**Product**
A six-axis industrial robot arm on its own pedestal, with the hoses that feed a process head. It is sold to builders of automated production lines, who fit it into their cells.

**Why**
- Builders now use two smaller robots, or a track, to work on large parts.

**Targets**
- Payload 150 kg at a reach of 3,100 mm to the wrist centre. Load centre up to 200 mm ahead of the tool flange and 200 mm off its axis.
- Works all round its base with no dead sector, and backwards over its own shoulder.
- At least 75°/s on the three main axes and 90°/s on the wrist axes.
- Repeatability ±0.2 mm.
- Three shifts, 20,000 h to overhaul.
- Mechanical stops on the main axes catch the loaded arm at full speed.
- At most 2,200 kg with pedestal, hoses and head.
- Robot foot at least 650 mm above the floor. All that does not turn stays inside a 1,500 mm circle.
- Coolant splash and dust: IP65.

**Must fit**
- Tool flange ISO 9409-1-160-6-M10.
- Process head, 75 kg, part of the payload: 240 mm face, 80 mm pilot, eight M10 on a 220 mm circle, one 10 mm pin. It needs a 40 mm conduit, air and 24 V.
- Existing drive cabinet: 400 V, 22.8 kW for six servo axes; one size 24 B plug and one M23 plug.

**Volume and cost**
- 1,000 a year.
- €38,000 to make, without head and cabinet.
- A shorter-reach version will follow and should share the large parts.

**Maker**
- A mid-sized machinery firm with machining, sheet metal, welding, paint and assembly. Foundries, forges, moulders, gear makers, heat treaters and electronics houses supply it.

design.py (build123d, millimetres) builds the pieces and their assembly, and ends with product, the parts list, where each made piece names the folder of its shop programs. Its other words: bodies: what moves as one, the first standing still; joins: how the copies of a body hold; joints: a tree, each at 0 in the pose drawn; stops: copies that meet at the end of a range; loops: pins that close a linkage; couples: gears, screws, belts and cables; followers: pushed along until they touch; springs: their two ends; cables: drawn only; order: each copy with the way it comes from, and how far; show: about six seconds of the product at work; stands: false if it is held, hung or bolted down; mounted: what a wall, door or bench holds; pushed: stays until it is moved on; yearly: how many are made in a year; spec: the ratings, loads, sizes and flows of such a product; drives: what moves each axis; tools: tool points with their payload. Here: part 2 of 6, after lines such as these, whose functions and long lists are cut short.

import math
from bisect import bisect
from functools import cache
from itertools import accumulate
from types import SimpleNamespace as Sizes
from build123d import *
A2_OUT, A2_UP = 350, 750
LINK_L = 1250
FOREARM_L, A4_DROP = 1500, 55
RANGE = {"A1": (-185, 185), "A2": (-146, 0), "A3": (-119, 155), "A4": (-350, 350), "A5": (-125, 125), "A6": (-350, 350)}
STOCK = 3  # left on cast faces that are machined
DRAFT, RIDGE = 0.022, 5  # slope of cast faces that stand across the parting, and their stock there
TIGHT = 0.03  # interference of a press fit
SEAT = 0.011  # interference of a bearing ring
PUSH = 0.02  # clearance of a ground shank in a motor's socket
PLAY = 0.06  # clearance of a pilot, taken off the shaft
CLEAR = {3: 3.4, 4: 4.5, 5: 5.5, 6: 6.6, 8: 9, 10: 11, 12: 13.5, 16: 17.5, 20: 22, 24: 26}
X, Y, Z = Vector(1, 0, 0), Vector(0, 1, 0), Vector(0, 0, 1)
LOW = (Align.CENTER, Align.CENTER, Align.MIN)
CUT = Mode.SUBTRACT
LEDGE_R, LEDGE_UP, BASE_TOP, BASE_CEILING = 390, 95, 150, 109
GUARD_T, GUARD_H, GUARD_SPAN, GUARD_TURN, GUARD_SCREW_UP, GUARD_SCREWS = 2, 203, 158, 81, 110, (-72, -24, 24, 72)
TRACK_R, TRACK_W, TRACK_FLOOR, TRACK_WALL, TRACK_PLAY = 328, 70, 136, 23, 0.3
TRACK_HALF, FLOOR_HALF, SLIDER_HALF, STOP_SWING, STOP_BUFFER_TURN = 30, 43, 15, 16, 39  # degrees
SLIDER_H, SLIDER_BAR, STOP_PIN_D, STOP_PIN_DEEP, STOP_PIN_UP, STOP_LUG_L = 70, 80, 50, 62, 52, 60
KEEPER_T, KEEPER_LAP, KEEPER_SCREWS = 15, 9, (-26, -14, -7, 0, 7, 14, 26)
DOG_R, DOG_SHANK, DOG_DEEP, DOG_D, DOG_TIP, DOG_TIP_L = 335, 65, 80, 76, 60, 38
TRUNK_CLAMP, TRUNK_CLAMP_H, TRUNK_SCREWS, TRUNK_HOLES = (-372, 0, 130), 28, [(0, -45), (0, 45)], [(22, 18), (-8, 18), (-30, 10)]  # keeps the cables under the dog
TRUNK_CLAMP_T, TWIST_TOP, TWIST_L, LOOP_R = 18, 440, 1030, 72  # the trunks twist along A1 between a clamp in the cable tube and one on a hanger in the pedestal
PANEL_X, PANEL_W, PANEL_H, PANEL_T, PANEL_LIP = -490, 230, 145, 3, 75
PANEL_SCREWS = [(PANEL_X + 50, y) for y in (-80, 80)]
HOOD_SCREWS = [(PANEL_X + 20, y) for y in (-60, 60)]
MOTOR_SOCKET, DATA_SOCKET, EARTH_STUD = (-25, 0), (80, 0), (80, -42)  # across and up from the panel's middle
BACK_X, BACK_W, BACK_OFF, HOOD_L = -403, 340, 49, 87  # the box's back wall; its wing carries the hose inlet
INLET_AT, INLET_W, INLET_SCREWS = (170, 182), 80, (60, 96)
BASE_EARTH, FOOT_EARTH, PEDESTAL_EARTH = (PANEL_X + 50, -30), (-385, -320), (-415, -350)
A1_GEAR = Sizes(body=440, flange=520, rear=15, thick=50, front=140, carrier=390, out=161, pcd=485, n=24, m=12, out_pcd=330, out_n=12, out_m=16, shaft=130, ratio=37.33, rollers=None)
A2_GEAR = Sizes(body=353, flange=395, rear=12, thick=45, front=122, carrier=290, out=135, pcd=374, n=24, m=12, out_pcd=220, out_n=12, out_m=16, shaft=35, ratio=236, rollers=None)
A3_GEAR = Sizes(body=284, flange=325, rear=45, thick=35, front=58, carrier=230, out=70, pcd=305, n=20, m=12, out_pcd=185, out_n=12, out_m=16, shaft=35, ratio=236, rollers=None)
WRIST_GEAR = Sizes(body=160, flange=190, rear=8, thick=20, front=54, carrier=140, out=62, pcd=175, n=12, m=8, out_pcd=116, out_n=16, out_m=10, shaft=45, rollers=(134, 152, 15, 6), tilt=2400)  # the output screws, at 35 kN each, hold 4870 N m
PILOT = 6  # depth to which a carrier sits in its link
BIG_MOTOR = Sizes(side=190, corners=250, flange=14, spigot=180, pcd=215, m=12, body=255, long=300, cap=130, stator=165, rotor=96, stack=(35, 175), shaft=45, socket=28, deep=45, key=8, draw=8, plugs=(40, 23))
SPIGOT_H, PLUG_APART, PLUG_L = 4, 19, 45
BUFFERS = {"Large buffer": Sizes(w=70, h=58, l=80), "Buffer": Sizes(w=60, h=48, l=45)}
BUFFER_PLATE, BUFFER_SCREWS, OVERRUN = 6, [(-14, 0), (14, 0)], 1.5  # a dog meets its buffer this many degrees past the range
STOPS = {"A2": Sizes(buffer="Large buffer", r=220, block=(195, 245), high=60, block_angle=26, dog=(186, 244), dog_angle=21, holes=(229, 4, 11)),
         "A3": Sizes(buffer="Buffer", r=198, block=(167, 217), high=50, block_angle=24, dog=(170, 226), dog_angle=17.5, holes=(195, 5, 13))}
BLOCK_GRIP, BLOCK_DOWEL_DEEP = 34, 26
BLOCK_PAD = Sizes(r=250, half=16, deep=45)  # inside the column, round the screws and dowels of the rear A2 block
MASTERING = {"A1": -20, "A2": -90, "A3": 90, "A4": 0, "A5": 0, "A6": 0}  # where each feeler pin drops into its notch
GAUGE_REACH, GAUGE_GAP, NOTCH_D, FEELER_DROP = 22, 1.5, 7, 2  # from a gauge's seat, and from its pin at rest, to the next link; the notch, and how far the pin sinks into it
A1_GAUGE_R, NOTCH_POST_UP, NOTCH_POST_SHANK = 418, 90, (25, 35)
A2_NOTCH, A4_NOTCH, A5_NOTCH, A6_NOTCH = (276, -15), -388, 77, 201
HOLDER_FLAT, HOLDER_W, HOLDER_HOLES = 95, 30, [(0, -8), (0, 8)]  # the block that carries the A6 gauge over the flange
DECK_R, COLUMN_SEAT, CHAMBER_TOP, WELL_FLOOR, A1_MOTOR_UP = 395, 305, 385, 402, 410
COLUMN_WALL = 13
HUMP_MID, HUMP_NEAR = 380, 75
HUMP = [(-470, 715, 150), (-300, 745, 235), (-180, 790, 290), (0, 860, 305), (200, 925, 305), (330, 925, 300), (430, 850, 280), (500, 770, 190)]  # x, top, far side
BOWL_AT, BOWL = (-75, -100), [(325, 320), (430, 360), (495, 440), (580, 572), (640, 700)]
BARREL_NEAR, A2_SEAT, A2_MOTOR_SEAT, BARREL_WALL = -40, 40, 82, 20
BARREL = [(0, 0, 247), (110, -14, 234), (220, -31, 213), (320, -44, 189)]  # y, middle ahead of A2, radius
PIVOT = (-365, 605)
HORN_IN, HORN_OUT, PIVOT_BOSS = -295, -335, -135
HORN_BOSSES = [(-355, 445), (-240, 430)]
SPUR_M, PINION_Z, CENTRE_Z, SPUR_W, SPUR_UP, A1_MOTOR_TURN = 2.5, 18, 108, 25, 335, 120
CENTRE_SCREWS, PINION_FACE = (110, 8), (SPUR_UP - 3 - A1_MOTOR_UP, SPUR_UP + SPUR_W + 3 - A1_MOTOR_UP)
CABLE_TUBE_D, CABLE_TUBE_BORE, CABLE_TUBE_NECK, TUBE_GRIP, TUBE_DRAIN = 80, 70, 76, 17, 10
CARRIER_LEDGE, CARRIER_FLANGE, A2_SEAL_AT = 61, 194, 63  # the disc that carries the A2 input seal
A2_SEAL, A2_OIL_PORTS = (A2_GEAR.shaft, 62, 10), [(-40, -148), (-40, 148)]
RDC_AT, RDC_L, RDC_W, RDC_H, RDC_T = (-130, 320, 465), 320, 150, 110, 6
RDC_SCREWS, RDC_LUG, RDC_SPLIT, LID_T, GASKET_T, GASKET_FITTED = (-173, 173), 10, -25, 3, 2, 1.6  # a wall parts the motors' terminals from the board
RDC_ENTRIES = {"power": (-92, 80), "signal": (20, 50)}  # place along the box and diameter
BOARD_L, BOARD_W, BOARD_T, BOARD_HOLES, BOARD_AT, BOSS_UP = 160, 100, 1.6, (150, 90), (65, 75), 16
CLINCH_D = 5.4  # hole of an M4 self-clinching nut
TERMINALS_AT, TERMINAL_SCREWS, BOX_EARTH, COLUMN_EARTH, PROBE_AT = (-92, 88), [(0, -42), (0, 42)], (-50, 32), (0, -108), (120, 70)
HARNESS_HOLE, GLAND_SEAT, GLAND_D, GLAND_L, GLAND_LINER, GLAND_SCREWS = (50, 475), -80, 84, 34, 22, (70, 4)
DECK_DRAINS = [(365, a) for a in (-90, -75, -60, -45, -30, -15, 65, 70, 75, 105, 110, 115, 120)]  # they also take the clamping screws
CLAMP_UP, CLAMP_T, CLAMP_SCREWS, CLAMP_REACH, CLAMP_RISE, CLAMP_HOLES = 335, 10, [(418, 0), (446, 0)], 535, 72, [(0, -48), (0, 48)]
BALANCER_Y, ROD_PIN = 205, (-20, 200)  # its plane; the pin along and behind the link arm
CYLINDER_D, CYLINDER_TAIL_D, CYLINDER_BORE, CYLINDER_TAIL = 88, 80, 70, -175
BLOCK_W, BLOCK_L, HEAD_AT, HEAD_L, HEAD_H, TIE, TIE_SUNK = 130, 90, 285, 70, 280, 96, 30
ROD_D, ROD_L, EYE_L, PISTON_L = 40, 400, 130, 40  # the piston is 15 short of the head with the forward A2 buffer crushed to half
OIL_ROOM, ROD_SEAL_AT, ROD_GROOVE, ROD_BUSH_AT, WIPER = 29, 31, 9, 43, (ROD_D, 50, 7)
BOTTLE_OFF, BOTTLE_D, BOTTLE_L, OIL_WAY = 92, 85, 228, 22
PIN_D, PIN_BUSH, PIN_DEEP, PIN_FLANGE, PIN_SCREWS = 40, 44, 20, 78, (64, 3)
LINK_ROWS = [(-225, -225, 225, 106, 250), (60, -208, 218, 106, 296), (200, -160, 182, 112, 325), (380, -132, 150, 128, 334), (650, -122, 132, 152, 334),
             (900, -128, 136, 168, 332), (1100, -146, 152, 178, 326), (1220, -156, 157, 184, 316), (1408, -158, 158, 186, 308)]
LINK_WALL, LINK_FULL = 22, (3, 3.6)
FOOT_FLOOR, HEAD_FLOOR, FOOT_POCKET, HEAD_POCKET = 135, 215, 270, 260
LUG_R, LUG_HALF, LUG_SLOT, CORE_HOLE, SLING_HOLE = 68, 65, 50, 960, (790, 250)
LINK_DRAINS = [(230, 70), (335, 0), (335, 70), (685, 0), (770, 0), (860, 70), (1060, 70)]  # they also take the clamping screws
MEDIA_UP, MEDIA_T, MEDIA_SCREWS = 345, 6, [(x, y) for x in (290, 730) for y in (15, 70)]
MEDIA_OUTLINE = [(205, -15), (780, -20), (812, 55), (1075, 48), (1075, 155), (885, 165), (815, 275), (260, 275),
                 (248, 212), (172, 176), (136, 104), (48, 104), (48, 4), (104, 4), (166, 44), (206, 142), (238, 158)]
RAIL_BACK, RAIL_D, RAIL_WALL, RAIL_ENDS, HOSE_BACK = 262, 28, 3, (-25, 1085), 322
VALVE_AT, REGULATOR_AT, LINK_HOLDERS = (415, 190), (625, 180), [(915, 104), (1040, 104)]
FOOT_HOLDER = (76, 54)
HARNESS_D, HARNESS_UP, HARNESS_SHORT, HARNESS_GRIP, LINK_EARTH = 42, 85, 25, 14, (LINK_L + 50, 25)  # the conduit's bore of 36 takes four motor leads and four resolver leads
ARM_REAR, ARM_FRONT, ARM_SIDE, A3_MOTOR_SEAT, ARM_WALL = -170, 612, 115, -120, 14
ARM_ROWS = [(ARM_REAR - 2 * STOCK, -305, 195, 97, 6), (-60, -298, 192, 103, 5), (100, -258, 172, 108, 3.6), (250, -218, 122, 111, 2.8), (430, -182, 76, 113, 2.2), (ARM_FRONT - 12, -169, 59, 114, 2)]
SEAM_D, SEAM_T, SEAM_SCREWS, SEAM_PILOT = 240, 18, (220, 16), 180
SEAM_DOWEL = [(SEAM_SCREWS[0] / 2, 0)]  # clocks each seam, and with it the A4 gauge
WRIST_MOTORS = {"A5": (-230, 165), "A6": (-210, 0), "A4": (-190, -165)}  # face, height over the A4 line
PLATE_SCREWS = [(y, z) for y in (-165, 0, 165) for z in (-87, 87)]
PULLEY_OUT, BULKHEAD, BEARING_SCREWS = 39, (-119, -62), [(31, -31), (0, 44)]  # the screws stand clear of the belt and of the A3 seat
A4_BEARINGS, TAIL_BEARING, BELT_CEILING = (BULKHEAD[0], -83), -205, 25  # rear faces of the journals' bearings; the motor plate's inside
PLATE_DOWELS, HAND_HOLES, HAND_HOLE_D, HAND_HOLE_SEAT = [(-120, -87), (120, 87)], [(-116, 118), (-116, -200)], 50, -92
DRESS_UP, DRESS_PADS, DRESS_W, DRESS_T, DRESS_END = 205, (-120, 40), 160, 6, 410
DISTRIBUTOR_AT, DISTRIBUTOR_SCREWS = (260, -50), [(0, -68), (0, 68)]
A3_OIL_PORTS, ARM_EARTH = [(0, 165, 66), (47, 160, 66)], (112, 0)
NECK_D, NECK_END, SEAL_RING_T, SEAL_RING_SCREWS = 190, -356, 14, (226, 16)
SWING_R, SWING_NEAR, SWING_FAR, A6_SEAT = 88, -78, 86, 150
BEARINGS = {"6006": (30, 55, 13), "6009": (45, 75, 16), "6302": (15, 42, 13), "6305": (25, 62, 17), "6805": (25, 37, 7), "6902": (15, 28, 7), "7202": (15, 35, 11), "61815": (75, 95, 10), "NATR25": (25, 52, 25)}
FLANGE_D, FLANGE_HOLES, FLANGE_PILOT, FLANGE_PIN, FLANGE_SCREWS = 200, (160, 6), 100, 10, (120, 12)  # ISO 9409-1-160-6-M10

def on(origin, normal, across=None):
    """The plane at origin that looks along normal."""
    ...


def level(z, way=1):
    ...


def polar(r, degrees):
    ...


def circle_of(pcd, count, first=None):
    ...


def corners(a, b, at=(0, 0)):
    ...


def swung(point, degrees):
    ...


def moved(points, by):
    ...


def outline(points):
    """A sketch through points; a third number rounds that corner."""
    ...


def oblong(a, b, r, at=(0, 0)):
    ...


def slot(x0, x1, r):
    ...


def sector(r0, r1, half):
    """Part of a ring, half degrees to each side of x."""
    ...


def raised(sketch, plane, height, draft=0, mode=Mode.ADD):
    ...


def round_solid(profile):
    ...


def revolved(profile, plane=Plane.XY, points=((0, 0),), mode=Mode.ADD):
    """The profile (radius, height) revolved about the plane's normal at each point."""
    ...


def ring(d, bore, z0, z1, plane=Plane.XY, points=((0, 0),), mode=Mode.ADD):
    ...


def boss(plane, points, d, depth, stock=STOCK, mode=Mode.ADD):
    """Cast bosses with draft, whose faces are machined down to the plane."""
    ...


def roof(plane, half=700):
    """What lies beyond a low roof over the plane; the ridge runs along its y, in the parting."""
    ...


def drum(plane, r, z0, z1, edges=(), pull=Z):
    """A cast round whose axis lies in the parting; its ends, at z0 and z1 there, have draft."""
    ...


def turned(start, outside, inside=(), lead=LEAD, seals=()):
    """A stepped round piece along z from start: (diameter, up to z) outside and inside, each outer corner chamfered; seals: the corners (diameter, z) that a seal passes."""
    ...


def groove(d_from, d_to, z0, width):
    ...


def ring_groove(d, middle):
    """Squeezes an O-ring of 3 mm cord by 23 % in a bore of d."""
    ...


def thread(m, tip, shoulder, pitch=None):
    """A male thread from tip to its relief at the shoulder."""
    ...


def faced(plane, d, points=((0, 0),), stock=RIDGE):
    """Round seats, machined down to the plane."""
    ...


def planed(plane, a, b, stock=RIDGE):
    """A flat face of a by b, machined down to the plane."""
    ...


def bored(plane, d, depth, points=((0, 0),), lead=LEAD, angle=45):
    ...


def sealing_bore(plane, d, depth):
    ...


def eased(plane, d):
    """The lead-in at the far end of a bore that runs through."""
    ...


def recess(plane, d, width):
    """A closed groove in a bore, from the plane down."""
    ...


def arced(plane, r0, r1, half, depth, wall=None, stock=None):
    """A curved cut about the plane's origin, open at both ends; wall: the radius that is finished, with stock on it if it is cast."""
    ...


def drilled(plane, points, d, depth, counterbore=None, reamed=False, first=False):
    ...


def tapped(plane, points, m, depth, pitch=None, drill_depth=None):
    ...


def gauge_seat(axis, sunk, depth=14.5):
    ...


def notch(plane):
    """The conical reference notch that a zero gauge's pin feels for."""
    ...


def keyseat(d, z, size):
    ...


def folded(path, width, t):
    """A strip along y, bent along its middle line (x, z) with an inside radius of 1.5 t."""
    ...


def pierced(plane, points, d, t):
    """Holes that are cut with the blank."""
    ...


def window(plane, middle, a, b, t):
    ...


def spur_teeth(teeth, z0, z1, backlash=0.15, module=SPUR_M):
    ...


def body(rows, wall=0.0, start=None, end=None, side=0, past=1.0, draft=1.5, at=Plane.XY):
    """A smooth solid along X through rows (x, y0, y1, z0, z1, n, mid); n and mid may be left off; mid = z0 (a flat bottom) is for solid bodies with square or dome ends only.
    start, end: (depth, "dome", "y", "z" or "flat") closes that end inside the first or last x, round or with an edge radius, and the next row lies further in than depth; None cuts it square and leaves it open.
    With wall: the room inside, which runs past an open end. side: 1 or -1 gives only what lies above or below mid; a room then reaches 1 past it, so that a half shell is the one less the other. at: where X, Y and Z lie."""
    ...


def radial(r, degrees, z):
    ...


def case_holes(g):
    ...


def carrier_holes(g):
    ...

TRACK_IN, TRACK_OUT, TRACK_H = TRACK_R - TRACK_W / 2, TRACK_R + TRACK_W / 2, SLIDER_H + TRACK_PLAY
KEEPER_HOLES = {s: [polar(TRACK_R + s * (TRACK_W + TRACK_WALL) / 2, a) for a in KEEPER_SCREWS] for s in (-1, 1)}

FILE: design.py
def make_stop_slider():
    with BuildPart() as slider:
        inner, outer, slant = TRACK_IN + TRACK_PLAY / 2, TRACK_OUT - TRACK_PLAY / 2, math.tan(math.radians(SLIDER_HALF))
        raised(outline([(x, s * slant * x) for s in (1, -1) for x in (TRACK_OUT - SLIDER_BAR, TRACK_OUT)[::s]]), Plane.XY, SLIDER_H)
        for side in (level(SLIDER_H), level(0, -1)):
            arced(side, inner - 20, inner, SLIDER_HALF + 3, SLIDER_H / 2 + 0.5, inner)
            arced(side, outer, outer + 20, SLIDER_HALF + 3, SLIDER_H / 2 + 0.5, outer)
        bored(level(SLIDER_H), STOP_PIN_D, STOP_PIN_DEEP, [(TRACK_R, 0)])
    return slider.part


def make_stop_pin():
    with BuildPart() as pin:
        turned(-STOP_PIN_DEEP, [(STOP_PIN_D + 2 * TIGHT, STOP_PIN_UP)], lead=1)
    return pin.part


def stop_keeper(side, r0, r1):
    with BuildPart() as keeper:
        raised(sector(r0, r1, TRACK_HALF), Plane.XY, KEEPER_T)
        drilled(level(KEEPER_T), KEEPER_HOLES[side], CLEAR[10], KEEPER_T + 1)
    return keeper.part


def make_inner_stop_keeper():
    return stop_keeper(-1, TRACK_IN - TRACK_WALL, TRACK_IN + KEEPER_LAP)


def make_outer_stop_keeper():
    return stop_keeper(1, TRACK_OUT - KEEPER_LAP, TRACK_OUT + TRACK_WALL)


def make_notch_post():
    with BuildPart() as post:
        top = GAUGES["A1"].origin.Z - GAUGE_REACH - NOTCH_POST_UP
        turned(-NOTCH_POST_SHANK[1], [(NOTCH_POST_SHANK[0] + 1.5 * TIGHT, 0), (34, top)], lead=1)
        notch(level(top))
    return post.part


def stop_reach(stop, x, angle):
    """Half the length of a block or dog at x; its ends lie flat on the buffers."""
    return (x * math.sin(math.radians(angle)) - BUFFERS[stop.buffer].l / 2) / math.cos(math.radians(angle))


def stop_outline(stop, radii, angle, *corner):
    return outline([(x, s * stop_reach(stop, x, angle), *corner) for s in (1, -1) for x in radii[::s]])


def stop_holes(stop, middle=0):
    """The screws and the dowels of a stop block."""
    r, *angles = stop.holes
    return [[polar(r, middle + s * a) for s in (-1, 1)] for a in angles]


def stop_seat(plane, stop, middle):
    bolts, dowels = stop_holes(stop, middle)
    tapped(plane, bolts, 16, 29, drill_depth=38)
    drilled(plane, dowels, 20, BLOCK_DOWEL_DEEP + 1, reamed=True)


def buffer_seat(stop, side):
    angle = side * stop.block_angle
    return on((*swung((stop.r, -side * BUFFERS[stop.buffer].l / 2), angle), stop.high / 2 + 1), (*swung((0, side), angle), 0), (*polar(1, angle), 0))


def stop_block(axis):
    stop = STOPS[axis]
    bolts, dowels = stop_holes(stop)
    with BuildPart() as block:
        raised(stop_outline(stop, stop.block, stop.block_angle), Plane.XY, stop.high)
        drilled(level(stop.high), bolts, CLEAR[16], stop.high + 1, (26, stop.high - BLOCK_GRIP))
        drilled(level(0, -1), dowels, 20, 41 - BLOCK_DOWEL_DEEP, reamed=True)
        for side in (1, -1):
            tapped(buffer_seat(stop, side), BUFFER_SCREWS, 8, 16)
        if axis == "A3":
            notch(on((*dowels[1], stop.high), Z))
    return block.part


def make_a2_stop_block():
    return stop_block("A2")


def make_a3_stop_block():
    return stop_block("A3")


def make_base_guard():
    with BuildPart() as guard:
        with BuildSketch(Plane.XZ.rotated((0, 0, -GUARD_SPAN / 2))):
            with Locations((LEDGE_R, LEDGE_UP)):
                Rectangle(GUARD_T, GUARD_H, align=Align.MIN)
        revolve(axis=Axis.Z, revolution_arc=GUARD_SPAN)
        for a in GUARD_SCREWS:
            pierced(radial(LEDGE_R + GUARD_T, a, GUARD_SCREW_UP), [(0, 0)], 7, GUARD_T)
    return guard.part


PANEL_FACE = on((PANEL_X, 0, LEDGE_UP + PANEL_H / 2), -X, -Y)
MOTOR_SOCKET_SCREWS, DATA_SOCKET_SCREWS = corners(130, 32), corners(28, 28)  # industrial size 24 B, round M23
MOTOR_WINDOW = (112, 35)  # panel cut-out of size 24 B
BACK_FACE = on((BACK_X, 0, 0), -X, -Y)
INLET_FACE = on((BACK_X, *INLET_AT), -X, -Y)
TRUNK_UP = TRUNK_CLAMP[2] + TRUNK_CLAMP_H / 2
TRUNK_WINDOW = (84, 30)
SOCKET_SCREWS = moved(MOTOR_SOCKET_SCREWS, MOTOR_SOCKET) + moved(DATA_SOCKET_SCREWS, DATA_SOCKET)


def make_connector_panel():
    with BuildPart() as panel:
        x, low, high = PANEL_X + PANEL_T / 2, LEDGE_UP + PANEL_T / 2, LEDGE_UP + PANEL_H - PANEL_T / 2
        folded([(PANEL_X + PANEL_LIP, low), (x, low), (x, high), (PANEL_X + 32, high)], PANEL_W, PANEL_T)
        pierced(level(LEDGE_UP + PANEL_T), PANEL_SCREWS, CLEAR[8], PANEL_T)
        window(PANEL_FACE, MOTOR_SOCKET, *MOTOR_WINDOW, PANEL_T)
        pierced(level(LEDGE_UP + PANEL_T), [BASE_EARTH], 16, PANEL_T)
        pierced(PANEL_FACE, [DATA_SOCKET], 23, PANEL_T)
        pierced(PANEL_FACE, SOCKET_SCREWS, CLINCH_D, PANEL_T)
        pierced(PANEL_FACE, [EARTH_STUD], 6, PANEL_T)
        pierced(level(LEDGE_UP + PANEL_H), HOOD_SCREWS, CLINCH_D, PANEL_T)
    return panel.part


def make_connector_back():
    """Its middle lies BACK_OFF to the far side of the panel's."""
    with BuildPart() as back:
        x, low, face = BACK_X + PANEL_T / 2, LEDGE_UP + 1.5 * PANEL_T, on((BACK_X, -BACK_OFF, 0), -X, -Y)
        folded([(PANEL_X + 30, low), (x, low), (x, LEDGE_UP + PANEL_H + 2)], BACK_W, PANEL_T)
        floor = on((0, -BACK_OFF, LEDGE_UP + 2 * PANEL_T), Z)
        pierced(floor, PANEL_SCREWS, CLEAR[8], PANEL_T)
        pierced(floor, [BASE_EARTH], 16, PANEL_T)
        window(face, (0, TRUNK_UP), *TRUNK_WINDOW, PANEL_T)
        pierced(face, corners(*INLET_SCREWS, (-INLET_AT[0], INLET_AT[1])), CLINCH_D, PANEL_T)
    return back.part


def make_connector_hood():
    with BuildPart() as hood:
        w, low = PANEL_W / 2 + 5, 3.5 * PANEL_T - PANEL_H
        folded([(-w, low), (-w, 1), (w, 1), (w, low)], HOOD_L, 2)
        pierced(level(2), [(y, PANEL_X + HOOD_L / 2 - x) for x, y in HOOD_SCREWS], CLEAR[4], 2)
    return hood.part


# ================================================================ column
A1_MOTOR_AT = polar(SPUR_M * (PINION_Z + CENTRE_Z) / 2, A1_MOTOR_TURN)
A1_MOTOR_FACE = on((*A1_MOTOR_AT, A1_MOTOR_UP), Z, -Y)


def near(y, at=(0, 0)):
    """The plane at y that looks at the link arm's side, with its origin at (x, z)."""
    return on((at[0], y, at[1]), -Y)


def far(y, at=(0, 0)):
    return on((at[0], y, at[1]), Y)


A2_AT = (A2_OUT, A2_UP)
A2_BLOCKS = {side: -end - side * (STOPS["A2"].dog_angle + OVERRUN + STOPS["A2"].block_angle) for side, end in zip((-1, 1), RANGE["A2"])}  # by the side of their buffer
A3_BLOCK = sum(RANGE["A3"]) / 2
A2_EAR, A3_EAR = A2_NOTCH[1] - MASTERING["A2"], A3_BLOCK + STOPS["A3"].holes[2] - MASTERING["A3"]  # bearings of the gauges on column and link arm
DOG_ENDS = {"A2": 4 - BARREL_NEAR, "A3": ARM_SIDE + 4}
HAND_RING_AT, HAND_RING_T = A6_SEAT + WRIST_GEAR.thick, 20
HOLDER_SEAT = radial(HOLDER_FLAT, 0, HAND_RING_T / 2)
RDC_FACE = far(RDC_AT[1], (RDC_AT[0], RDC_AT[2] + RDC_H / 2))
GLAND_FACE = near(GLAND_SEAT, HARNESS_HOLE)
DOG_SEAT = on((0, DOG_R, COLUMN_SEAT + 8), -Z)
LIFTING_EYES = [(-290, 770), (130, 935)]
GAUGES = {"A1": on((0, A1_GAUGE_R, COLUMN_SEAT + 1 + GAUGE_REACH), Z),
          "A2": far(GAUGE_REACH - DOG_ENDS["A2"], *moved([polar(A2_NOTCH[0], A2_EAR)], A2_AT)),
          "A3": on(Vector(LINK_L, 0, ARM_SIDE + STOPS["A3"].high + GAUGE_REACH) + Vector(polar(STOPS["A3"].holes[0], A3_EAR)), Z),
          "A4": radial(NECK_D / 2 + GAUGE_REACH, 0, A4_NOTCH),
          "A5": far(SWING_FAR + GAUGE_REACH, (A5_NOTCH, 0)),
          "A6": on((A6_NOTCH - HAND_RING_AT - HAND_RING_T / 2, 0, FLANGE_D / 2 + GAUGE_REACH - HOLDER_FLAT), Z)}
OIL_PLUGS = {"Column": [on((0, -180, 404), Z)],  # on the arm and wrist, the robot turns a plug up to fill and down to drain
             "Arm housing": [on(port, Y) for port in A3_OIL_PORTS],
             "Fork": [on((-290, 0, -99), -Z)],
             "Swing housing": [on((0, 0, 2 - SWING_R), -Z)]}


def service_holes(piece, wall=0, sunk=8):
    for seat in OIL_PLUGS.get(piece, []):
        faced(seat, 24, stock=sunk)
        tapped(seat, [(0, 0)], 16, min(wall - 4, 24), 1.5, wall)


def bowl(wall, y=0):
    """Keeps what lies in the bowl whose middle is at y."""
    (r0, z0), *rest = [(r - wall, z + wall) for r, z in BOWL]
    floor = z0 + (y < 0) - (y > 0)
    revolved([(0, floor), (r0, floor), *[(*p, 150) for p in rest], (rest[-1][0], 1100), (0, 1100)], on((BOWL_AT[0], y, 0), Z, Y * y if y else X), mode=Mode.INTERSECT)


@cache
def hump(wall=0):
    """The column's body, from the balancer's pivot up to the shoulder; its underside follows a bowl."""
    rows = [(x, 2 * HUMP_MID - top, top, -side, HUMP_NEAR, 4, 0) for x, top, side in HUMP]
    with BuildPart(mode=Mode.PRIVATE) as part:
        add(body(rows, wall, start=(90, "dome"), draft=2, at=Plane.XZ))
        for s in (1, -1):
            bowl(wall, s * BOWL_AT[1])
    return part.part


def barrel(wall=0, rows=BARREL):
    """The hood round the A2 motor."""
    return Solid.make_loft([Wire.make_circle(r - wall, far(y, (A2_OUT + ahead, A2_UP))) for y, ahead, r in rows])


HORN = [(-445, 325), (-445, 470, 200), (-392, 790, 46), (-195, 452, 230), (-20, 372), (-20, 325)]


@cache
def column_outside():
    with BuildPart() as column:
        raised(outline(HORN), near(HORN_IN), HORN_IN - HORN_OUT, 4)
        raised(outline([(-452, 312), (-452, 425, 25), (-150, 412, 25), (-150, 312)]), near(0), -HORN_IN + 10, 2)  # bridge to the horn
        bowl(3)
        under = COLUMN_SEAT - RIDGE
        revolved([(0, under), (265, under), (267, COLUMN_SEAT + 3), (DECK_R, COLUMN_SEAT + 3), (DECK_R, 350, 25), (335, 394, 70), (0, 422)])  # deck
        add(hump())
        revolved([(0, 1), (BARREL[0][2] + 12, 1, 3), (BARREL[0][2] + 30, 50), (0, 50)], near(BARREL_NEAR + 4, A2_AT), mode=CUT)  # room for the link arm's dog
        add(barrel() + barrel(rows=[(BARREL_NEAR - STOCK, 0, BARREL[0][2] - 2), BARREL[0]]))
        boss(near(PIVOT_BOSS), [PIVOT], 92, -PIVOT_BOSS - 5)
        boss(GLAND_FACE, [(0, 0)], GLAND_D + 2, 14)
        boss(near(HORN_OUT - 2), [PIVOT], PIN_FLANGE, 8)
        boss(near(HORN_OUT - 12), HORN_BOSSES, 36, 30)
        boss(RDC_FACE, [(x, 0) for x in RDC_SCREWS], 26, 100)
        raised(oblong(104, 90, 24), far(250, (0, 369)), 138, 2)  # over the socket of the stop dog
        raised(oblong(46, 24, 6), far(DECK_R - 12, (0, COLUMN_SEAT + 16)), 54, 2)  # ears of the A1 and A2 gauges
        for way, height in ((-1, -BARREL_NEAR - 1), (1, 3)):
            raised(slot(235, A2_NOTCH[0], 20), on((A2_OUT, 0, A2_UP), Y * way, X.rotate(Axis.Y, -A2_EAR)), height, 2)
        for side in (near, far):
            raised(oblong(110, 34, 6), side(0, (410, CLAMP_UP + 14)), 26, 2)  # seat of the hose bracket
            for eye in LIFTING_EYES:  # lugs by which it is clamped and slung
                revolved([(0, 0), (36, 0), (35, 10, 4), (0, 10)], side(0, (eye[0], eye[1] - 14)))
    return column.part


@cache
def column_cores():
    """The rooms in the column, each with its prints: gear chamber and rim from below, motor well and barrel, reducer recess, and the gap behind the horn."""
    with BuildPart() as below:
        under = COLUMN_SEAT - STOCK
        raised(outline([(-433, 330), (-433, 406, 15), (-166, 394, 15), (-166, 330)]), near(-HUMP_NEAR - 2), -HORN_IN - HUMP_NEAR - 6, 2)  # hollow of the bridge
        raised(outline([(-428, 328), (-428, 387, 10), (-170, 387, 10), (-170, 328)]), near(0), HUMP_NEAR + 4)
        bowl(COLUMN_WALL + 4)
        add(hump(COLUMN_WALL) & Solid.make_box(400, 700, WELL_FLOOR - COLUMN_WALL, on((-540, -350, 0), Z)))  # and of the tail
        ring(580, 0, 0, 500, mode=CUT)
        revolved([(0, 240), (DECK_R, 240), (DECK_R, COLUMN_SEAT + 4), (DECK_R - 16, COLUMN_SEAT + 4), (DECK_R - 16, 343, 15), (330, 380, 50), (278, 384), (264, 370), (261, under), (A1_GEAR.body / 2 - STOCK, under),
                  (A1_GEAR.body / 2 - STOCK, 345), (240, 358), (240, CHAMBER_TOP - 4), (234, CHAMBER_TOP + 2), (62, CHAMBER_TOP + 2), (56, CHAMBER_TOP - STOCK), (0, CHAMBER_TOP - STOCK)])
        add(roof(on((0, 0, 245), -Z, Y)), mode=CUT)
        boss(DOG_SEAT, [(0, 0)], 100, 80, mode=CUT)
        ring(DOG_SHANK - 2 * STOCK, 0, -DOG_DEEP - 2, 10, DOG_SEAT)
        ring(CABLE_TUBE_D - 2 * STOCK, 0, CHAMBER_TOP - 10, WELL_FLOOR + 2)
        ring(60 - 2 * STOCK, 0, CHAMBER_TOP - 10, A1_MOTOR_UP + STOCK + 2, points=[A1_MOTOR_AT])
    with BuildPart() as well:
        add(hump(COLUMN_WALL))
        raised(oblong(900, 800, 0, (-50, 0)), level(WELL_FLOOR), 600, mode=Mode.INTERSECT)
        add(barrel(6, [(-100, 4, 250), *BARREL]), mode=CUT)
        revolved([(0, -COLUMN_WALL), (BARREL[0][2] + 22, -COLUMN_WALL, 10), (BARREL[0][2] + 45, 50), (0, 50)], near(BARREL_NEAR + 4, A2_AT), mode=CUT)
        raised(sector(STOPS["A2"].r, BLOCK_PAD.r, BLOCK_PAD.half), on((A2_OUT, BARREL_NEAR, A2_UP), Y, X.rotate(Axis.Y, -A2_BLOCKS[-1])), BLOCK_PAD.deep, 2, CUT)
        ring(80, 0, 45, 100, near(0, PIVOT), mode=CUT)
        ring(236, 0, -20, STOCK, A1_MOTOR_FACE, mode=CUT)
        raised(outline([(-137, 0), (-135, -40, 34), (135, -40, 34), (137, 0), (130, 268, 110), (-130, 268, 110)]), on((A1_MOTOR_AT[0], 0, A1_MOTOR_UP + 60), Z), 480)  # mouth of the motor well
        add(roof(on((0, 0, 935), Z, Y), 300).moved(Pos(A1_MOTOR_AT[0] - 150, 0)), mode=CUT)
        for x, d in RDC_ENTRIES.values():
            revolved([(0, -110), (d / 2 + 8, -110), (d / 2 + 3, 20), (0, 20)], RDC_FACE, [(x, 0)])
        add(barrel(BARREL_WALL, [(A2_MOTOR_SEAT - 5, -9, 239), *BARREL[2:], (390, -52, 172)]))
        revolved([(0, A2_MOTOR_SEAT - 6), (128, A2_MOTOR_SEAT - 6), (122, A2_MOTOR_SEAT + STOCK), (0, A2_MOTOR_SEAT + STOCK)], far(0, A2_AT), mode=CUT)
        revolved([(0, 20), (25, 20), (22, 120), (0, 120)], near(0, HARNESS_HOLE))
        revolved([(0, 20), (PIN_D / 2 - STOCK, 20), (PIN_D / 2 - STOCK - 1, 160), (0, 160)], near(0, PIVOT))
        ring(92, 0, 180, 280, on((A2_OUT, 200, A2_UP), (-0.8, 0, -0.6), Y))  # cable window into the barrel
    with BuildPart() as recess:
        r, rim = A2_GEAR.body / 2 - STOCK, BARREL_NEAR - STOCK + 0.5
        revolved([(0, A2_SEAT + 20), (r - 5, A2_SEAT + 20), (r - 2, A2_SEAT + 17), (r, A2_SEAT - STOCK), (210, A2_SEAT - STOCK), (214, rim), (210, -110), (0, -110)], far(0, A2_AT))
        ring(96, 0, -A2_SEAT + STOCK + 1, 22, near(0, A2_AT), [polar(182, -73)])  # thins the wall where barrel and hump meet
        ring(BIG_MOTOR.spigot - 2 * STOCK, 0, A2_SEAT, A2_MOTOR_SEAT + STOCK + 2, far(0, A2_AT))
    with BuildPart() as behind_horn:
        raised(outline([(-480, 362), (-480, 720, 40), (-330, 720, 40), (0, 420, 30), (0, 362)]), near(0), -HORN_IN + 1, 2)
        add(column_outside(), mode=CUT)
        revolved([(0, -10), (PIN_D / 2 + 2.5, -10), (PIN_D / 2 + 2, 44), (PIN_D / 2 + 1, 65), (0, 65)], near(HORN_IN, PIVOT))
    return [below.part, well.part, recess.part, behind_horn.solids().sort_by(SortBy.VOLUME)[-1]]

def make_column():
    with BuildPart() as column:
        add(column_outside())
        add(column_cores(), mode=CUT)
        seat = level(COLUMN_SEAT, -1)
        faced(seat, 560)
        sealing_bore(seat, A1_GEAR.body, A1_GEAR.rear + 3)
        tapped(seat, case_holes(A1_GEAR), 12, 24)
        faced(DOG_SEAT, DOG_D + 4)
        bored(DOG_SEAT, DOG_SHANK, DOG_DEEP)
        faced(level(CHAMBER_TOP, -1), 120)
        bored(level(CHAMBER_TOP, -1), CABLE_TUBE_D, 30)
        faced(A1_MOTOR_FACE, 256)
        bored(A1_MOTOR_FACE, BIG_MOTOR.spigot, SPIGOT_H + 1, lead=0)
        bored(level(CHAMBER_TOP, -1), 60, 26, [(A1_MOTOR_AT[0], -A1_MOTOR_AT[1])], lead=0)
        tapped(A1_MOTOR_FACE, circle_of(BIG_MOTOR.pcd, 4), 12, 30)
        seat = near(A2_SEAT, A2_AT)
        faced(near(BARREL_NEAR, A2_AT), 510)
        faced(seat, 410)
        sealing_bore(seat, A2_GEAR.body, A2_GEAR.rear + 2)
        faced(near(CARRIER_LEDGE, A2_AT), CARRIER_FLANGE + 4)
        bored(near(CARRIER_LEDGE, A2_AT), BIG_MOTOR.spigot, A2_MOTOR_SEAT - CARRIER_LEDGE + 1)  # centres seal and motor; it runs through, to be cut with the reducer's seat
        tapped(seat, case_holes(A2_GEAR), 12, 23)
        tapped(seat.offset(-20), circle_of(BIG_MOTOR.pcd, 4), 12, 27)
        tapped(seat.offset(-20), A2_OIL_PORTS, 16, 21, 1.5)
        for middle in A2_BLOCKS.values():
            stop_seat(near(BARREL_NEAR, A2_AT), STOPS["A2"], middle)
        faced(far(A2_MOTOR_SEAT, A2_AT), 249)
        eased(far(A2_MOTOR_SEAT, A2_AT), BIG_MOTOR.spigot)
        faced(GLAND_FACE, GLAND_D + 6)
        tapped(GLAND_FACE, circle_of(*GLAND_SCREWS), 6, 12)
        horn = near(HORN_OUT - 2, PIVOT)
        faced(horn, PIN_FLANGE + 6)
        bored(horn, PIN_D + 10, 46)
        tapped(horn, circle_of(*PIN_SCREWS), 6, 14)
        faced(near(PIVOT_BOSS, PIVOT), 49)
        bored(near(PIVOT_BOSS, PIVOT), PIN_D, 52, lead=0)
        faced(near(HORN_OUT - 12), 50, HORN_BOSSES)
        tapped(near(HORN_OUT - 12), HORN_BOSSES, 16, 26)  # for the fork-lift pockets
        faced(on((440, 0, CLAMP_UP), -Z), 84)
        tapped(level(CLAMP_UP, -1), CLAMP_SCREWS, 10, 20)
        faced(RDC_FACE, 50, [(x, 0) for x in RDC_SCREWS])
        tapped(RDC_FACE, [(x, 0) for x in RDC_SCREWS], 8, 17)
        drilled(near(-10), [(x + s, z) for x, z in LIFTING_EYES for s in (-15, 0, 15)], 9, 22, first=True)
        drilled(near(-26), [(432, CLAMP_UP + z) for z in (8, 22)], 9, 54, first=True)
        drilled(level(COLUMN_SEAT + 35, -1), [polar(r, -a) for r, a in DECK_DRAINS], 9, 40, first=True)
        tapped(A1_MOTOR_FACE, [COLUMN_EARTH], 6, 14)
        gauge_seat("A1", 6)
        gauge_seat("A2", 26)
        service_holes("Column", 26)
    return column.part


def make_stop_dog():
    with BuildPart() as dog:
        length = DOG_SEAT.origin.Z - TRACK_FLOOR - SLIDER_H - KEEPER_T - 3
        turned(1 - DOG_DEEP, [(DOG_SHANK + 3 * TIGHT, 0), (DOG_D, length - DOG_TIP_L), (DOG_TIP, length)], lead=1)
    return dog.part


def make_a2_seal_carrier():
    """z runs toward the motor."""
    with BuildPart() as carrier:
        end = A2_MOTOR_SEAT - SPIGOT_H - 1
        turned(CARRIER_LEDGE - 6, [(CARRIER_FLANGE, CARRIER_LEDGE), (BIG_MOTOR.spigot + 3 * TIGHT, end)], [(A2_SEAL[1] - 12, A2_SEAL_AT), (A2_SEAL[1], end)], seals=[(A2_SEAL[1], end)])
    return carrier.part


def make_centre_gear():
    with BuildPart() as gear:
        turned(-4, [(150, 0), (SPUR_M * (CENTRE_Z + 2), SPUR_W)], [(A1_GEAR.shaft + 0.2, 0), (CABLE_TUBE_D + 12, SPUR_W)])
        spur_teeth(CENTRE_Z, 0, SPUR_W)
        drilled(level(SPUR_W), circle_of(*CENTRE_SCREWS), CLEAR[8], SPUR_W + 1)
    return gear.part


def make_a1_pinion():
    with BuildPart() as pinion:
        turned(PINION_FACE[0], [(SPUR_M * (PINION_Z + 2), PINION_FACE[1]), (36, 0), (BIG_MOTOR.socket - PUSH, BIG_MOTOR.deep - 1)], [(CLEAR[BIG_MOTOR.draw], BIG_MOTOR.deep - 1)])
        spur_teeth(PINION_Z, *PINION_FACE)
        keyseat(BIG_MOTOR.socket, BIG_MOTOR.deep / 2, BIG_MOTOR.key)
    return pinion.part


def make_cable_tube():
    with BuildPart() as tube:
        seat, top = WELL_FLOOR + 4, TWIST_TOP + TUBE_GRIP
        turned(BASE_TOP - 10, [(CABLE_TUBE_D, CHAMBER_TOP - 6), (CABLE_TUBE_D + 8, CHAMBER_TOP), (CABLE_TUBE_D + 2 * TIGHT, seat), (CABLE_TUBE_NECK, top)], [(CABLE_TUBE_BORE, top)], lead=1, seals=[(CABLE_TUBE_D, BASE_TOP - 10)])
        drilled(radial(CABLE_TUBE_NECK / 2, 0, seat + 1 + TUBE_DRAIN / 2), [(0, 0)], TUBE_DRAIN, 6)  # drains the motor's well
    return tube.part


LID_SCREWS = [(x, y) for x in (8 - RDC_L / 2, RDC_SPLIT, BOARD_AT[0], RDC_L / 2 - 8) for y in (8, RDC_W - 8)]
RDC_ROOMS = [(RDC_T - RDC_L / 2, RDC_SPLIT - RDC_T / 2), (RDC_SPLIT + RDC_T / 2, RDC_L / 2 - RDC_T)]
BOX_BOSSES = [(corners(*BOARD_HOLES, BOARD_AT), 10, 3), (moved(TERMINAL_SCREWS, TERMINALS_AT), 16, 4), ([BOX_EARTH], 16, 4)]  # places, diameter, thread
PROBE_SEAT = far(RDC_W - 2, PROBE_AT)


@cache
def resolver_box_outside():
    with BuildPart() as box:
        top = RDC_H + STOCK
        raised(oblong(RDC_L, RDC_W + RIDGE, 8), on((0, (RDC_W - RIDGE) / 2, top), -Z), top, 1.2)
        raised(oblong(2 * RDC_SCREWS[1] + 26, 17, 5), on((0, 4, top), -Z), top - RDC_H / 2 + 16, 1.2)  # lugs
    return box.part


@cache
def resolver_box_cores():
    with BuildPart() as rooms:
        top = RDC_H + STOCK
        for x0, x1 in RDC_ROOMS:
            raised(oblong(x1 - x0, RDC_W - 2 * RDC_T, 6), on(((x0 + x1) / 2, RDC_W / 2, top), -Z), top - RDC_T, 1.2)
        revolved([(0, top - 27), (7, top - 27, 4), (7.5, top), (0, top)], points=LID_SCREWS, mode=CUT)
        for points, d, _ in BOX_BOSSES:
            boss(level(BOSS_UP), points, d, BOSS_UP, 2, CUT)
        raised(oblong(RDC_L - 4, RDC_W - 4, 8, (0, RDC_W / 2)), level(top), 25, 3)
    return [rooms.part]


def make_resolver_box():
    with BuildPart() as box:
        add(resolver_box_outside())
        add(resolver_box_cores(), mode=CUT)
        back, lugs = near(0, (0, RDC_H / 2)), [(x, 0) for x in RDC_SCREWS]
        planed(on((0, RDC_W / 2, RDC_H), Z), RDC_L + 60, RDC_W + 16)
        planed(back, RDC_L + 60, RDC_H + 12)
        for x, d in RDC_ENTRIES.values():
            bored(back, d, RDC_T + 3, [(x, 0)])
        drilled(back, lugs, CLEAR[8], RDC_LUG + 3)
        faced(far(RDC_LUG, (0, RDC_H / 2)), 18, lugs)
        tapped(level(RDC_H), LID_SCREWS, 4, 13)
        for points, d, m in BOX_BOSSES:
            faced(level(BOSS_UP), d + 2, points, 2)
            tapped(level(BOSS_UP), points, m, 2 * m + 3.5)
        faced(PROBE_SEAT, 24, stock=2)
        tapped(PROBE_SEAT, [(0, 0)], 16, 10, 1.5)
    return box.part


def make_resolver_lid():
    with BuildPart() as lid:
        raised(oblong(RDC_L, RDC_W, 8, (0, RDC_W / 2)), Plane.XY, LID_T)
        pierced(level(LID_T), LID_SCREWS, CLEAR[4], LID_T)
    return lid.part


def make_resolver_board():
    with BuildPart() as board:
        raised(oblong(BOARD_L, BOARD_W, 0), Plane.XY, BOARD_T)
        pierced(level(BOARD_T), corners(*BOARD_HOLES), 3.2, BOARD_T)
    return board.part


def make_hose_bracket():
    with BuildPart() as bracket:
        raised(slot(CLAMP_SCREWS[0][0] + 2, CLAMP_REACH + 46, 20), Plane.XY, CLAMP_T)
        pierced(level(CLAMP_T), CLAMP_SCREWS, CLEAR[10], CLAMP_T)
        tapped(level(CLAMP_T), [(CLAMP_REACH + y, 0) for _, y in CLAMP_HOLES], 6, CLAMP_T + 3)
    return bracket.part


# ================================================================ balancer
def make_balancer_barrel():
    with BuildPart() as barrel:
        turned(CYLINDER_TAIL, [(CYLINDER_TAIL_D - PLAY, BLOCK_L / 2), (CYLINDER_D - PLAY, HEAD_AT + 14)], [(CYLINDER_BORE, HEAD_AT + 14)], seals=[(CYLINDER_BORE, HEAD_AT + 14)])
        ring_groove(CYLINDER_D, HEAD_AT + 7.1)
    return barrel.part


def make_balancer_cap():
    with BuildPart() as cap:
        turned(CYLINDER_TAIL - 10, [(BLOCK_W - 2, -BLOCK_L / 2)], [(0, CYLINDER_TAIL - 2), (CYLINDER_TAIL_D - PLAY - 3 * TIGHT, -BLOCK_L / 2)], lead=1)
        drilled(level(CYLINDER_TAIL - 10, -1), [(0, 0)], 4, 10)  # lets the air side breathe
    return cap.part


@cache
def balancer_block_outside():
    with BuildPart() as block:
        for way in (1, -1):
            raised(oblong(BLOCK_W + 2 * STOCK, BLOCK_W + 2 * STOCK, 12), level(0, way), BLOCK_L / 2 + STOCK, 1.5)
    return block.part


def balancer_block_cores():
    r = CYLINDER_TAIL_D / 2 - STOCK
    return [round_solid([(0, -75), (r - 2, -75), (r, 0), (r - 2, 75), (0, 75)])]


def make_balancer_block():
    with BuildPart() as block:
        add(balancer_block_outside())
        add(balancer_block_cores(), mode=CUT)
        for way in (1, -1):
            planed(level(way * BLOCK_L / 2, way), BLOCK_W + 12, BLOCK_W + 12)
        bored(level(BLOCK_L / 2), CYLINDER_TAIL_D, BLOCK_L + 0.5, lead=0.3)
        tapped(level(BLOCK_L / 2), corners(TIE, TIE), 12, 26)
        for side in (near(-BLOCK_W / 2), far(BLOCK_W / 2)):
            planed(side, BLOCK_W + 12, BLOCK_L + 12)
            bored(side, PIN_BUSH, PIN_DEEP)
    return block.part


BOTTLES = [(s * BOTTLE_OFF, 0) for s in (-1, 1)]
OIL_PORTS = [on((s * HEAD_H / 2, 0, OIL_WAY), X * s) for s in (1, -1)]
GUARD_HOLES = [(s * 70, 0) for s in (-1, 1)]


def make_balancer_head():
    with BuildPart() as head:
        Box(HEAD_H, BLOCK_W, HEAD_L, align=LOW)
        rear, front = level(0, -1), level(HEAD_L)
        sealing_bore(rear, CYLINDER_D, 14)
        bored(rear.offset(-14), 60, OIL_ROOM - 14)  # oil room round the rod
        bored(rear.offset(-OIL_ROOM), ROD_D + 0.2, ROD_BUSH_AT - OIL_ROOM + 1)
        recess(rear.offset(-ROD_SEAL_AT), ROD_D + 10, ROD_GROOVE)  # the rod seal is folded in between two lands
        bored(front, *WIPER[1:])
        bored(front.offset(-WIPER[2]), PIN_BUSH, HEAD_L - WIPER[2] - ROD_BUSH_AT, lead=0)  # guide bush
        tapped(rear, BOTTLES, 16, 15, 1.5, 26)
        drilled(front, corners(TIE, TIE), CLEAR[12], HEAD_L + 1, (20, TIE_SUNK))
        for port in OIL_PORTS:  # oil ways to both accumulators
            drilled(port, [(0, 0)], 12, HEAD_H / 2 - 27)
            tapped(port, [(0, 0)], 16, 15, 1.5)
        for side in (near(-BLOCK_W / 2, (0, HEAD_L / 2)), far(BLOCK_W / 2, (0, HEAD_L / 2))):
            tapped(side, GUARD_HOLES, 6, 12)
    return head.part


BALANCER_GUARD_L, RIB_W, RIB_T, RIB_HALF, RIB_ENDS = 295, 12, 3, 94, (100, 346)


def make_balancer_guard():
    with BuildPart() as guard:
        w, h = BLOCK_W / 2 + 1, HEAD_H / 2
        folded([(-w, -h - 5), (-w, h + 7), (w + 1, h + 7)], BALANCER_GUARD_L, 2)
        pierced(on((-w - 1, (BALANCER_GUARD_L - HEAD_L) / 2, 0), -X, Z), GUARD_HOLES, 7, 2)
        pierced(level(h + 8), [(0, BALANCER_GUARD_L / 2 - HEAD_L + OIL_WAY)], 44, 2)  # shows the gauge
    return guard.part


def make_guard_rib():
    with BuildPart() as rib:
        (rear, front), inner = RIB_ENDS, RIB_HALF - RIB_W
        raised(outline([(*p, 3) for p in ((inner, rear), (RIB_HALF, rear), (RIB_HALF, front), (-RIB_HALF, front), (-RIB_HALF, front - RIB_W), (inner, front - RIB_W))]), Plane.XY, RIB_T)
    return rib.part


def make_piston_rod():
    with BuildPart() as rod:
        turned(-PISTON_L - 28, [(24, 0), (ROD_D - PLAY, ROD_L), (24, ROD_L + 36)], lead=1, seals=[(ROD_D - PLAY, ROD_L)])
        thread(24, -PISTON_L - 28, -PISTON_L + 7)
        thread(24, ROD_L + 36, ROD_L)
        ring_groove(24, -PISTON_L / 2)
    return rod.part


def make_piston():
    with BuildPart() as piston:
        turned(-PISTON_L, [(CYLINDER_BORE - 0.2, 0)], [(24 + PLAY, 0)], seals=[(24 + PLAY, 0)])
        groove(CYLINDER_BORE, CYLINDER_BORE - 10, -PISTON_L / 2 - 3, 6)
    return piston.part


def flanged_pin(steps):
    with BuildPart() as pin:
        turned(-8, [(PIN_FLANGE, 0), *steps], lead=1)
        drilled(level(-8, -1), circle_of(*PIN_SCREWS), CLEAR[6], 9)
    return pin.part


def make_outer_pivot_pin():
    shoulder = -HORN_OUT + 2 - BALANCER_Y - BLOCK_W / 2 - 0.2
    return flanged_pin([(PIN_D + 10 - PLAY, shoulder), (PIN_D - PLAY, shoulder + PIN_DEEP - 1)])


def make_rod_pin():
    return flanged_pin([(PIN_D - PLAY, 2 * LUG_HALF - 4)])


def make_inner_pivot_pin():
    with BuildPart() as pin:
        shoulder = BALANCER_Y - BLOCK_W / 2 + PIVOT_BOSS - 0.2
        turned(-50, [(PIN_D + 3 * TIGHT, 0), (48, shoulder), (PIN_D - PLAY, shoulder + PIN_DEEP - 1)], lead=1)
    return pin.part


# ================================================================ link arm
FOOT_SEAT, HEAD_SEAT = A2_GEAR.out - A2_SEAT, ARM_SIDE + A3_GEAR.out
LINK_SHAPE = [(*row, LINK_FULL, BALANCER_Y) for row in LINK_ROWS]
A2_NOTCH_FACE = on((*polar(*A2_NOTCH), DOG_ENDS["A2"]), -Z)
HOLDER_SCREWS, VALVE_SCREWS = [(0, -40), (0, 40)], [(-85, 0), (85, 0)]
HARNESS_SEATS = [on((HARNESS_SHORT, 0, FOOT_FLOOR), Z, polar(1, -25)), on((LINK_L - HARNESS_SHORT, 0, HEAD_FLOOR), Z, polar(1, -45))]  # their mouths lie just short of the axes


@cache
def link_arm_outside():
    with BuildPart() as link:
        add(body(LINK_SHAPE, start=(LINK_ROWS[0][2], "z"), end=(LINK_ROWS[-1][2], "z"), draft=2.5))
        for x, seat, r in ((0, FOOT_SEAT, 172), (LINK_L, HEAD_SEAT, 138)):  # hubs
            boss(level(seat - PILOT, -1), [(x, 0)], 2 * r, BALANCER_Y - seat + PILOT - 2)
        top = LUG_HALF + STOCK
        revolved([(0, -LUG_HALF), (LUG_R - 5, -LUG_HALF, 14), (LUG_R, 0), (LUG_R - 5, top, 14), (0, top)], level(BALANCER_Y), [ROD_PIN])
        boss(level(MEDIA_UP), MEDIA_SCREWS, 32, 32)
        for axis, x, toward, height in (("A2", 0, X, 90), ("A3", LINK_L, -X, 70)):  # dogs that meet the buffers
            stop = STOPS[axis]
            raised(stop_outline(stop, stop.dog, stop.dog_angle, 5), on((x, 0, DOG_ENDS[axis]), Z, toward), height, -2)
        boss(A2_NOTCH_FACE, [(0, 0)], 24, 88)
        for way, height in ((-1, 29), (1, 3)):  # ear of the A3 gauge
            raised(slot(140, STOPS["A3"].holes[0], 20), on((LINK_L, 0, BALANCER_Y), Z * way, (*polar(1, A3_EAR), 0)), height, 2)
    return link.part


@cache
def link_arm_cores():
    """The hollow with a pocket over each ring of screws, and the slot in which the rod eye swings."""
    with BuildPart() as room:
        add(body(LINK_SHAPE[2:7], LINK_WALL, draft=2.5))
        add(body(LINK_SHAPE[:3], LINK_WALL - 4, start=(LINK_ROWS[0][2], "z"), draft=2.5))
        add(body(LINK_SHAPE[6:], LINK_WALL - 4, end=(LINK_ROWS[-1][2], "z"), draft=2.5))
        raised(outline([(0, -72, 62), (260, 98), (160, 130), (-260, 130), (-260, -161)]), on((*ROD_PIN, BALANCER_Y - LUG_SLOT / 2 - 14), Z), LUG_SLOT + 28, mode=CUT)  # wall of the slot
        ring(PIN_FLANGE + 2, 0, 100, 320, points=[ROD_PIN], mode=CUT)
        ring(46, 0, -48, 10, near(-126, SLING_HOLE), mode=CUT)
        for x, floor, d in ((0, FOOT_FLOOR, FOOT_POCKET), (LINK_L, HEAD_FLOOR, HEAD_POCKET)):
            revolved([(0, floor - 30), (d / 2 + 60, floor - 30), (d / 2 + 3, floor + STOCK + 1), (0, floor + STOCK + 1)], points=[(x, 0)], mode=CUT)
            revolved([(0, floor + STOCK), (d / 2, floor + STOCK, 8), (d / 2 - DRAFT * (365 - floor), 365), (0, 365)], points=[(x, 0)])
        revolved([(0, 130), (24, 130), (27, 220), (0, 220)], points=[(CORE_HOLE, 0)])
    with BuildPart() as gap:
        wedge = outline([(0, -56, 50), (200, 75), (160, 130), (-240, 130), (-240, -139)])
        for way in (1, -1):
            raised(wedge if way > 0 else wedge.mirror(Plane.XZ), on((*ROD_PIN, BALANCER_Y), Z * way), LUG_SLOT / 2, 2)
    return [room.part, gap.part]


def make_link_arm():
    with BuildPart() as link:
        add(link_arm_outside())
        add(link_arm_cores(), mode=CUT)
        for x, seat, floor, pocket_d, gear in ((0, FOOT_SEAT, FOOT_FLOOR, FOOT_POCKET, A2_GEAR), (LINK_L, HEAD_SEAT, HEAD_FLOOR, HEAD_POCKET, A3_GEAR)):
            hub = on((x, 0, seat - PILOT), -Z)
            faced(hub, gear.carrier + 60)
            bored(hub, gear.carrier, PILOT)
            drilled(hub.offset(-PILOT), carrier_holes(gear), CLEAR[16], floor - seat + STOCK + 1)
            faced(on((x, 0, floor), Z), pocket_d - 17)
        for holder in HARNESS_SEATS:
            tapped(holder, HOLDER_SCREWS, 6, 14)
        tapped(level(HEAD_FLOOR), [LINK_EARTH], 6, 14)
        lug = on((*ROD_PIN, BALANCER_Y + LUG_HALF), Z)
        faced(lug, PIN_FLANGE + 4, stock=12)
        bored(lug, PIN_D, 2 * LUG_HALF + 1)
        tapped(lug, circle_of(*PIN_SCREWS), 6, 14)
        faced(level(MEDIA_UP), 50, MEDIA_SCREWS)
        tapped(level(MEDIA_UP), MEDIA_SCREWS, 10, 19)
        drilled(level(340), LINK_DRAINS, 9, 70, first=True)
        drilled(level(110, -1), [(x, -y) for x, y in LINK_DRAINS], 9, 100, first=True)
        tapped(near(-126, SLING_HOLE), [(0, 0)], 24, 36)
        faced(A2_NOTCH_FACE, 26)
        notch(A2_NOTCH_FACE)
        gauge_seat("A3", 22)
    return link.part


def make_media_plate():
    with BuildPart() as plate:
        raised(outline([(*p, 10) for p in MEDIA_OUTLINE]), Plane.XY, MEDIA_T)
        pierced(level(MEDIA_T), MEDIA_SCREWS, CLEAR[10], MEDIA_T)
        spots = moved(VALVE_SCREWS, VALVE_AT) + moved(VALVE_SCREWS, REGULATOR_AT) + [p for at in (*LINK_HOLDERS, FOOT_HOLDER) for p in moved(HOLDER_SCREWS, at)]
        tapped(level(MEDIA_T), spots, 6, MEDIA_T + 3)
    return plate.part


def make_hose_rail():
    with BuildPart() as rail:
        ring(RAIL_D, RAIL_D - 2 * RAIL_WALL, *RAIL_ENDS)
    return rail.part


# ================================================================ arm
ARM_SHAPE = [(x, y0, y1, -w, w, n, 0) for x, y0, y1, w, n in ARM_ROWS]
HAND_HOLE_SEATS = [on((*p, HAND_HOLE_SEAT), -Z) for p in HAND_HOLES]


def along(x, way=1, up=0):
    """The plane across the A4 line at x, looking forward or back."""
    return on((x, up - A4_DROP, 0), X * way)


@cache
def arm_housing_outside():
    with BuildPart() as arm:
        add(body(ARM_SHAPE, draft=2))
        add(roof(on((ARM_REAR - RIDGE, 0, 0), -X, Z)), mode=CUT)
        drum(along(ARM_FRONT), SEAM_D / 2, -34, RIDGE, (5,))
        revolved([(0, 20), (168, 20), (165, SEAM_D / 2 + 0.5), (0, SEAM_D / 2 + 0.5)])  # the casting lies on this ring for its first cut
        boss(level(A3_MOTOR_SEAT, -1), [(0, 0)], 254, 60)
        raised(Rot(0, 0, A3_BLOCK) * oblong(62, 136, 28, (186, 0)), level(2), ARM_SIDE + STOCK - 2, 2)  # pad of the stop block
        boss(on((*DISTRIBUTOR_AT, A3_MOTOR_SEAT), -Z), DISTRIBUTOR_SCREWS, 24, 30)
        for x in DRESS_PADS:
            revolved([(0, RIDGE), (22, 2), (26, -40), (0, -40)], on((x, DRESS_UP, 0), Y))
    return arm.part


@cache
def arm_housing_cores():
    """The room for belts and shafts, open at both ends, and the A3 reducer's oil cup."""
    with BuildPart() as room:
        add(body([(ARM_REAR + 24, *ARM_SHAPE[0][1:]), *ARM_SHAPE[1:-1], (ARM_FRONT - 36, *ARM_SHAPE[-1][1:])], ARM_WALL, draft=2))
        revolved([(0, -60), (SEAM_PILOT / 2 - STOCK, -60), (SEAM_PILOT / 2 - STOCK, 70), (0, 90)], along(ARM_FRONT))
        raised(outline([(-222, 0), (-218, -72, 45), (218, -72, 45), (222, 0), (218, 72, 45), (-218, 72, 45)]), along(ARM_REAR + 40, -1), 110)
        add(roof(on((ARM_REAR - 65, 0, 0), -X, Z)), mode=CUT)
        revolved([(0, 48), (70, 48), (105, 52), (160, 52, 12), (164, 130), (0, 130)], mode=CUT)  # wall of the oil cup
        raised(oblong(88, 50, 10), on((24, 125, 75), Y), 80, mode=CUT)  # and of its ports
        raised(Rot(0, 0, A3_BLOCK) * oblong(70, 132, 24, (182, 0)), level(ARM_SIDE - 36), 50, mode=CUT)
        revolved([(0, A3_MOTOR_SEAT + 32), (124, A3_MOTOR_SEAT + 32, 8), (128, -130), (0, -130)], mode=CUT)
        raised(oblong(BULKHEAD[1] - BULKHEAD[0] + STOCK, 100, 6, ((sum(BULKHEAD) - STOCK) / 2, -A4_DROP)), level(-130), 260, mode=CUT)
        ring(BEARINGS["6009"][1] - 7 - 2 * STOCK, 0, BULKHEAD[0] - 10, BULKHEAD[1] + 10, along(0))
    with BuildPart() as cup:
        revolved([(0, 62), (A3_GEAR.body / 2 - STOCK - 1, 62, 3), (A3_GEAR.body / 2 - STOCK, ARM_SIDE + STOCK), (A3_GEAR.body / 2 - 7, 170), (0, 170)])
    return [room.part, cup.part]


def make_arm_housing():
    with BuildPart() as arm:
        add(arm_housing_outside())
        add(arm_housing_cores(), mode=CUT)
        side = level(ARM_SIDE)
        faced(side, 444)
        sealing_bore(side, A3_GEAR.body, A3_GEAR.rear + 2)
        sealing_bore(level(62), 52, 9)  # shaft seal
        bored(level(53), 40, 6, lead=0)
        tapped(side, case_holes(A3_GEAR), 12, 28)
        stop_seat(side, STOPS["A3"], A3_BLOCK)
        motor = level(A3_MOTOR_SEAT, -1)
        faced(motor, 270)
        bored(motor, BIG_MOTOR.spigot, SPIGOT_H + 1)
        bored(motor.offset(-SPIGOT_H - 1), 60, 30, lead=0)
        tapped(motor, circle_of(BIG_MOTOR.pcd, 4), 12, 40)
        tapped(motor, [ARM_EARTH], 6, 14)
        faced(on((*DISTRIBUTOR_AT, A3_MOTOR_SEAT), -Z), 50, DISTRIBUTOR_SCREWS)
        tapped(on((*DISTRIBUTOR_AT, A3_MOTOR_SEAT), -Z), DISTRIBUTOR_SCREWS, 6, 14)
        faced(along(ARM_FRONT), SEAM_D + 10)
        bored(along(ARM_FRONT), SEAM_PILOT, PILOT + 1)
        tapped(along(ARM_FRONT), circle_of(*SEAM_SCREWS), 10, 23)
        drilled(along(ARM_FRONT), SEAM_DOWEL, 8, 12, reamed=True)
        planed(along(ARM_REAR, -1), 510, 204)
        tapped(along(ARM_REAR, -1), PLATE_SCREWS, 8, 18)
        drilled(along(ARM_REAR, -1), PLATE_DOWELS, 6, 10, reamed=True)
        for hole in HAND_HOLE_SEATS:  # a finger leads each motor belt onto its pulley, and a gauge reads its tension
            faced(hole, HAND_HOLE_D + 10, stock=9)
            bored(hole, HAND_HOLE_D, 22)
        faced(along(BULKHEAD[0], -1), 98)
        faced(along(BULKHEAD[0], -1), 22, BEARING_SCREWS)
        tapped(along(BULKHEAD[0], -1), BEARING_SCREWS, 6, 13)
        _, seat, wide = BEARINGS["6009"]
        bored(along(BULKHEAD[0], -1), seat - SEAT, A4_BEARINGS[1] + wide - BULKHEAD[0])
        bored(along(A4_BEARINGS[1] + wide, -1), seat - 7, 6, lead=0)
        for x in DRESS_PADS:
            faced(on((x, DRESS_UP, 0), Y), 50)
            tapped(on((x, DRESS_UP, 0), Y), [(0, 0)], 10, 18)
        service_holes("Arm housing", 36, 20)
    return arm.part


MOTOR_PITCH, PLATE_RIM = WRIST_MOTORS["A5"][1], 12


@cache
def motor_plate_outside():
    """z runs back from the arm's rear face, x up."""
    with BuildPart() as plate:
        raised(oblong(504, 196, 30), level(-STOCK), PLATE_RIM + STOCK + 2, 3)
        for k, (face, up) in enumerate(WRIST_MOTORS.values()):  # three tiers
            start, end = up - MOTOR_PITCH / 2 + 0.5, 1.5 * MOTOR_PITCH - 3 + k
            raised(oblong(end - start, 156 + k, 22, ((start + end) / 2, 0)), level(0), ARM_REAR - face + STOCK, 1.5)
    return plate.part
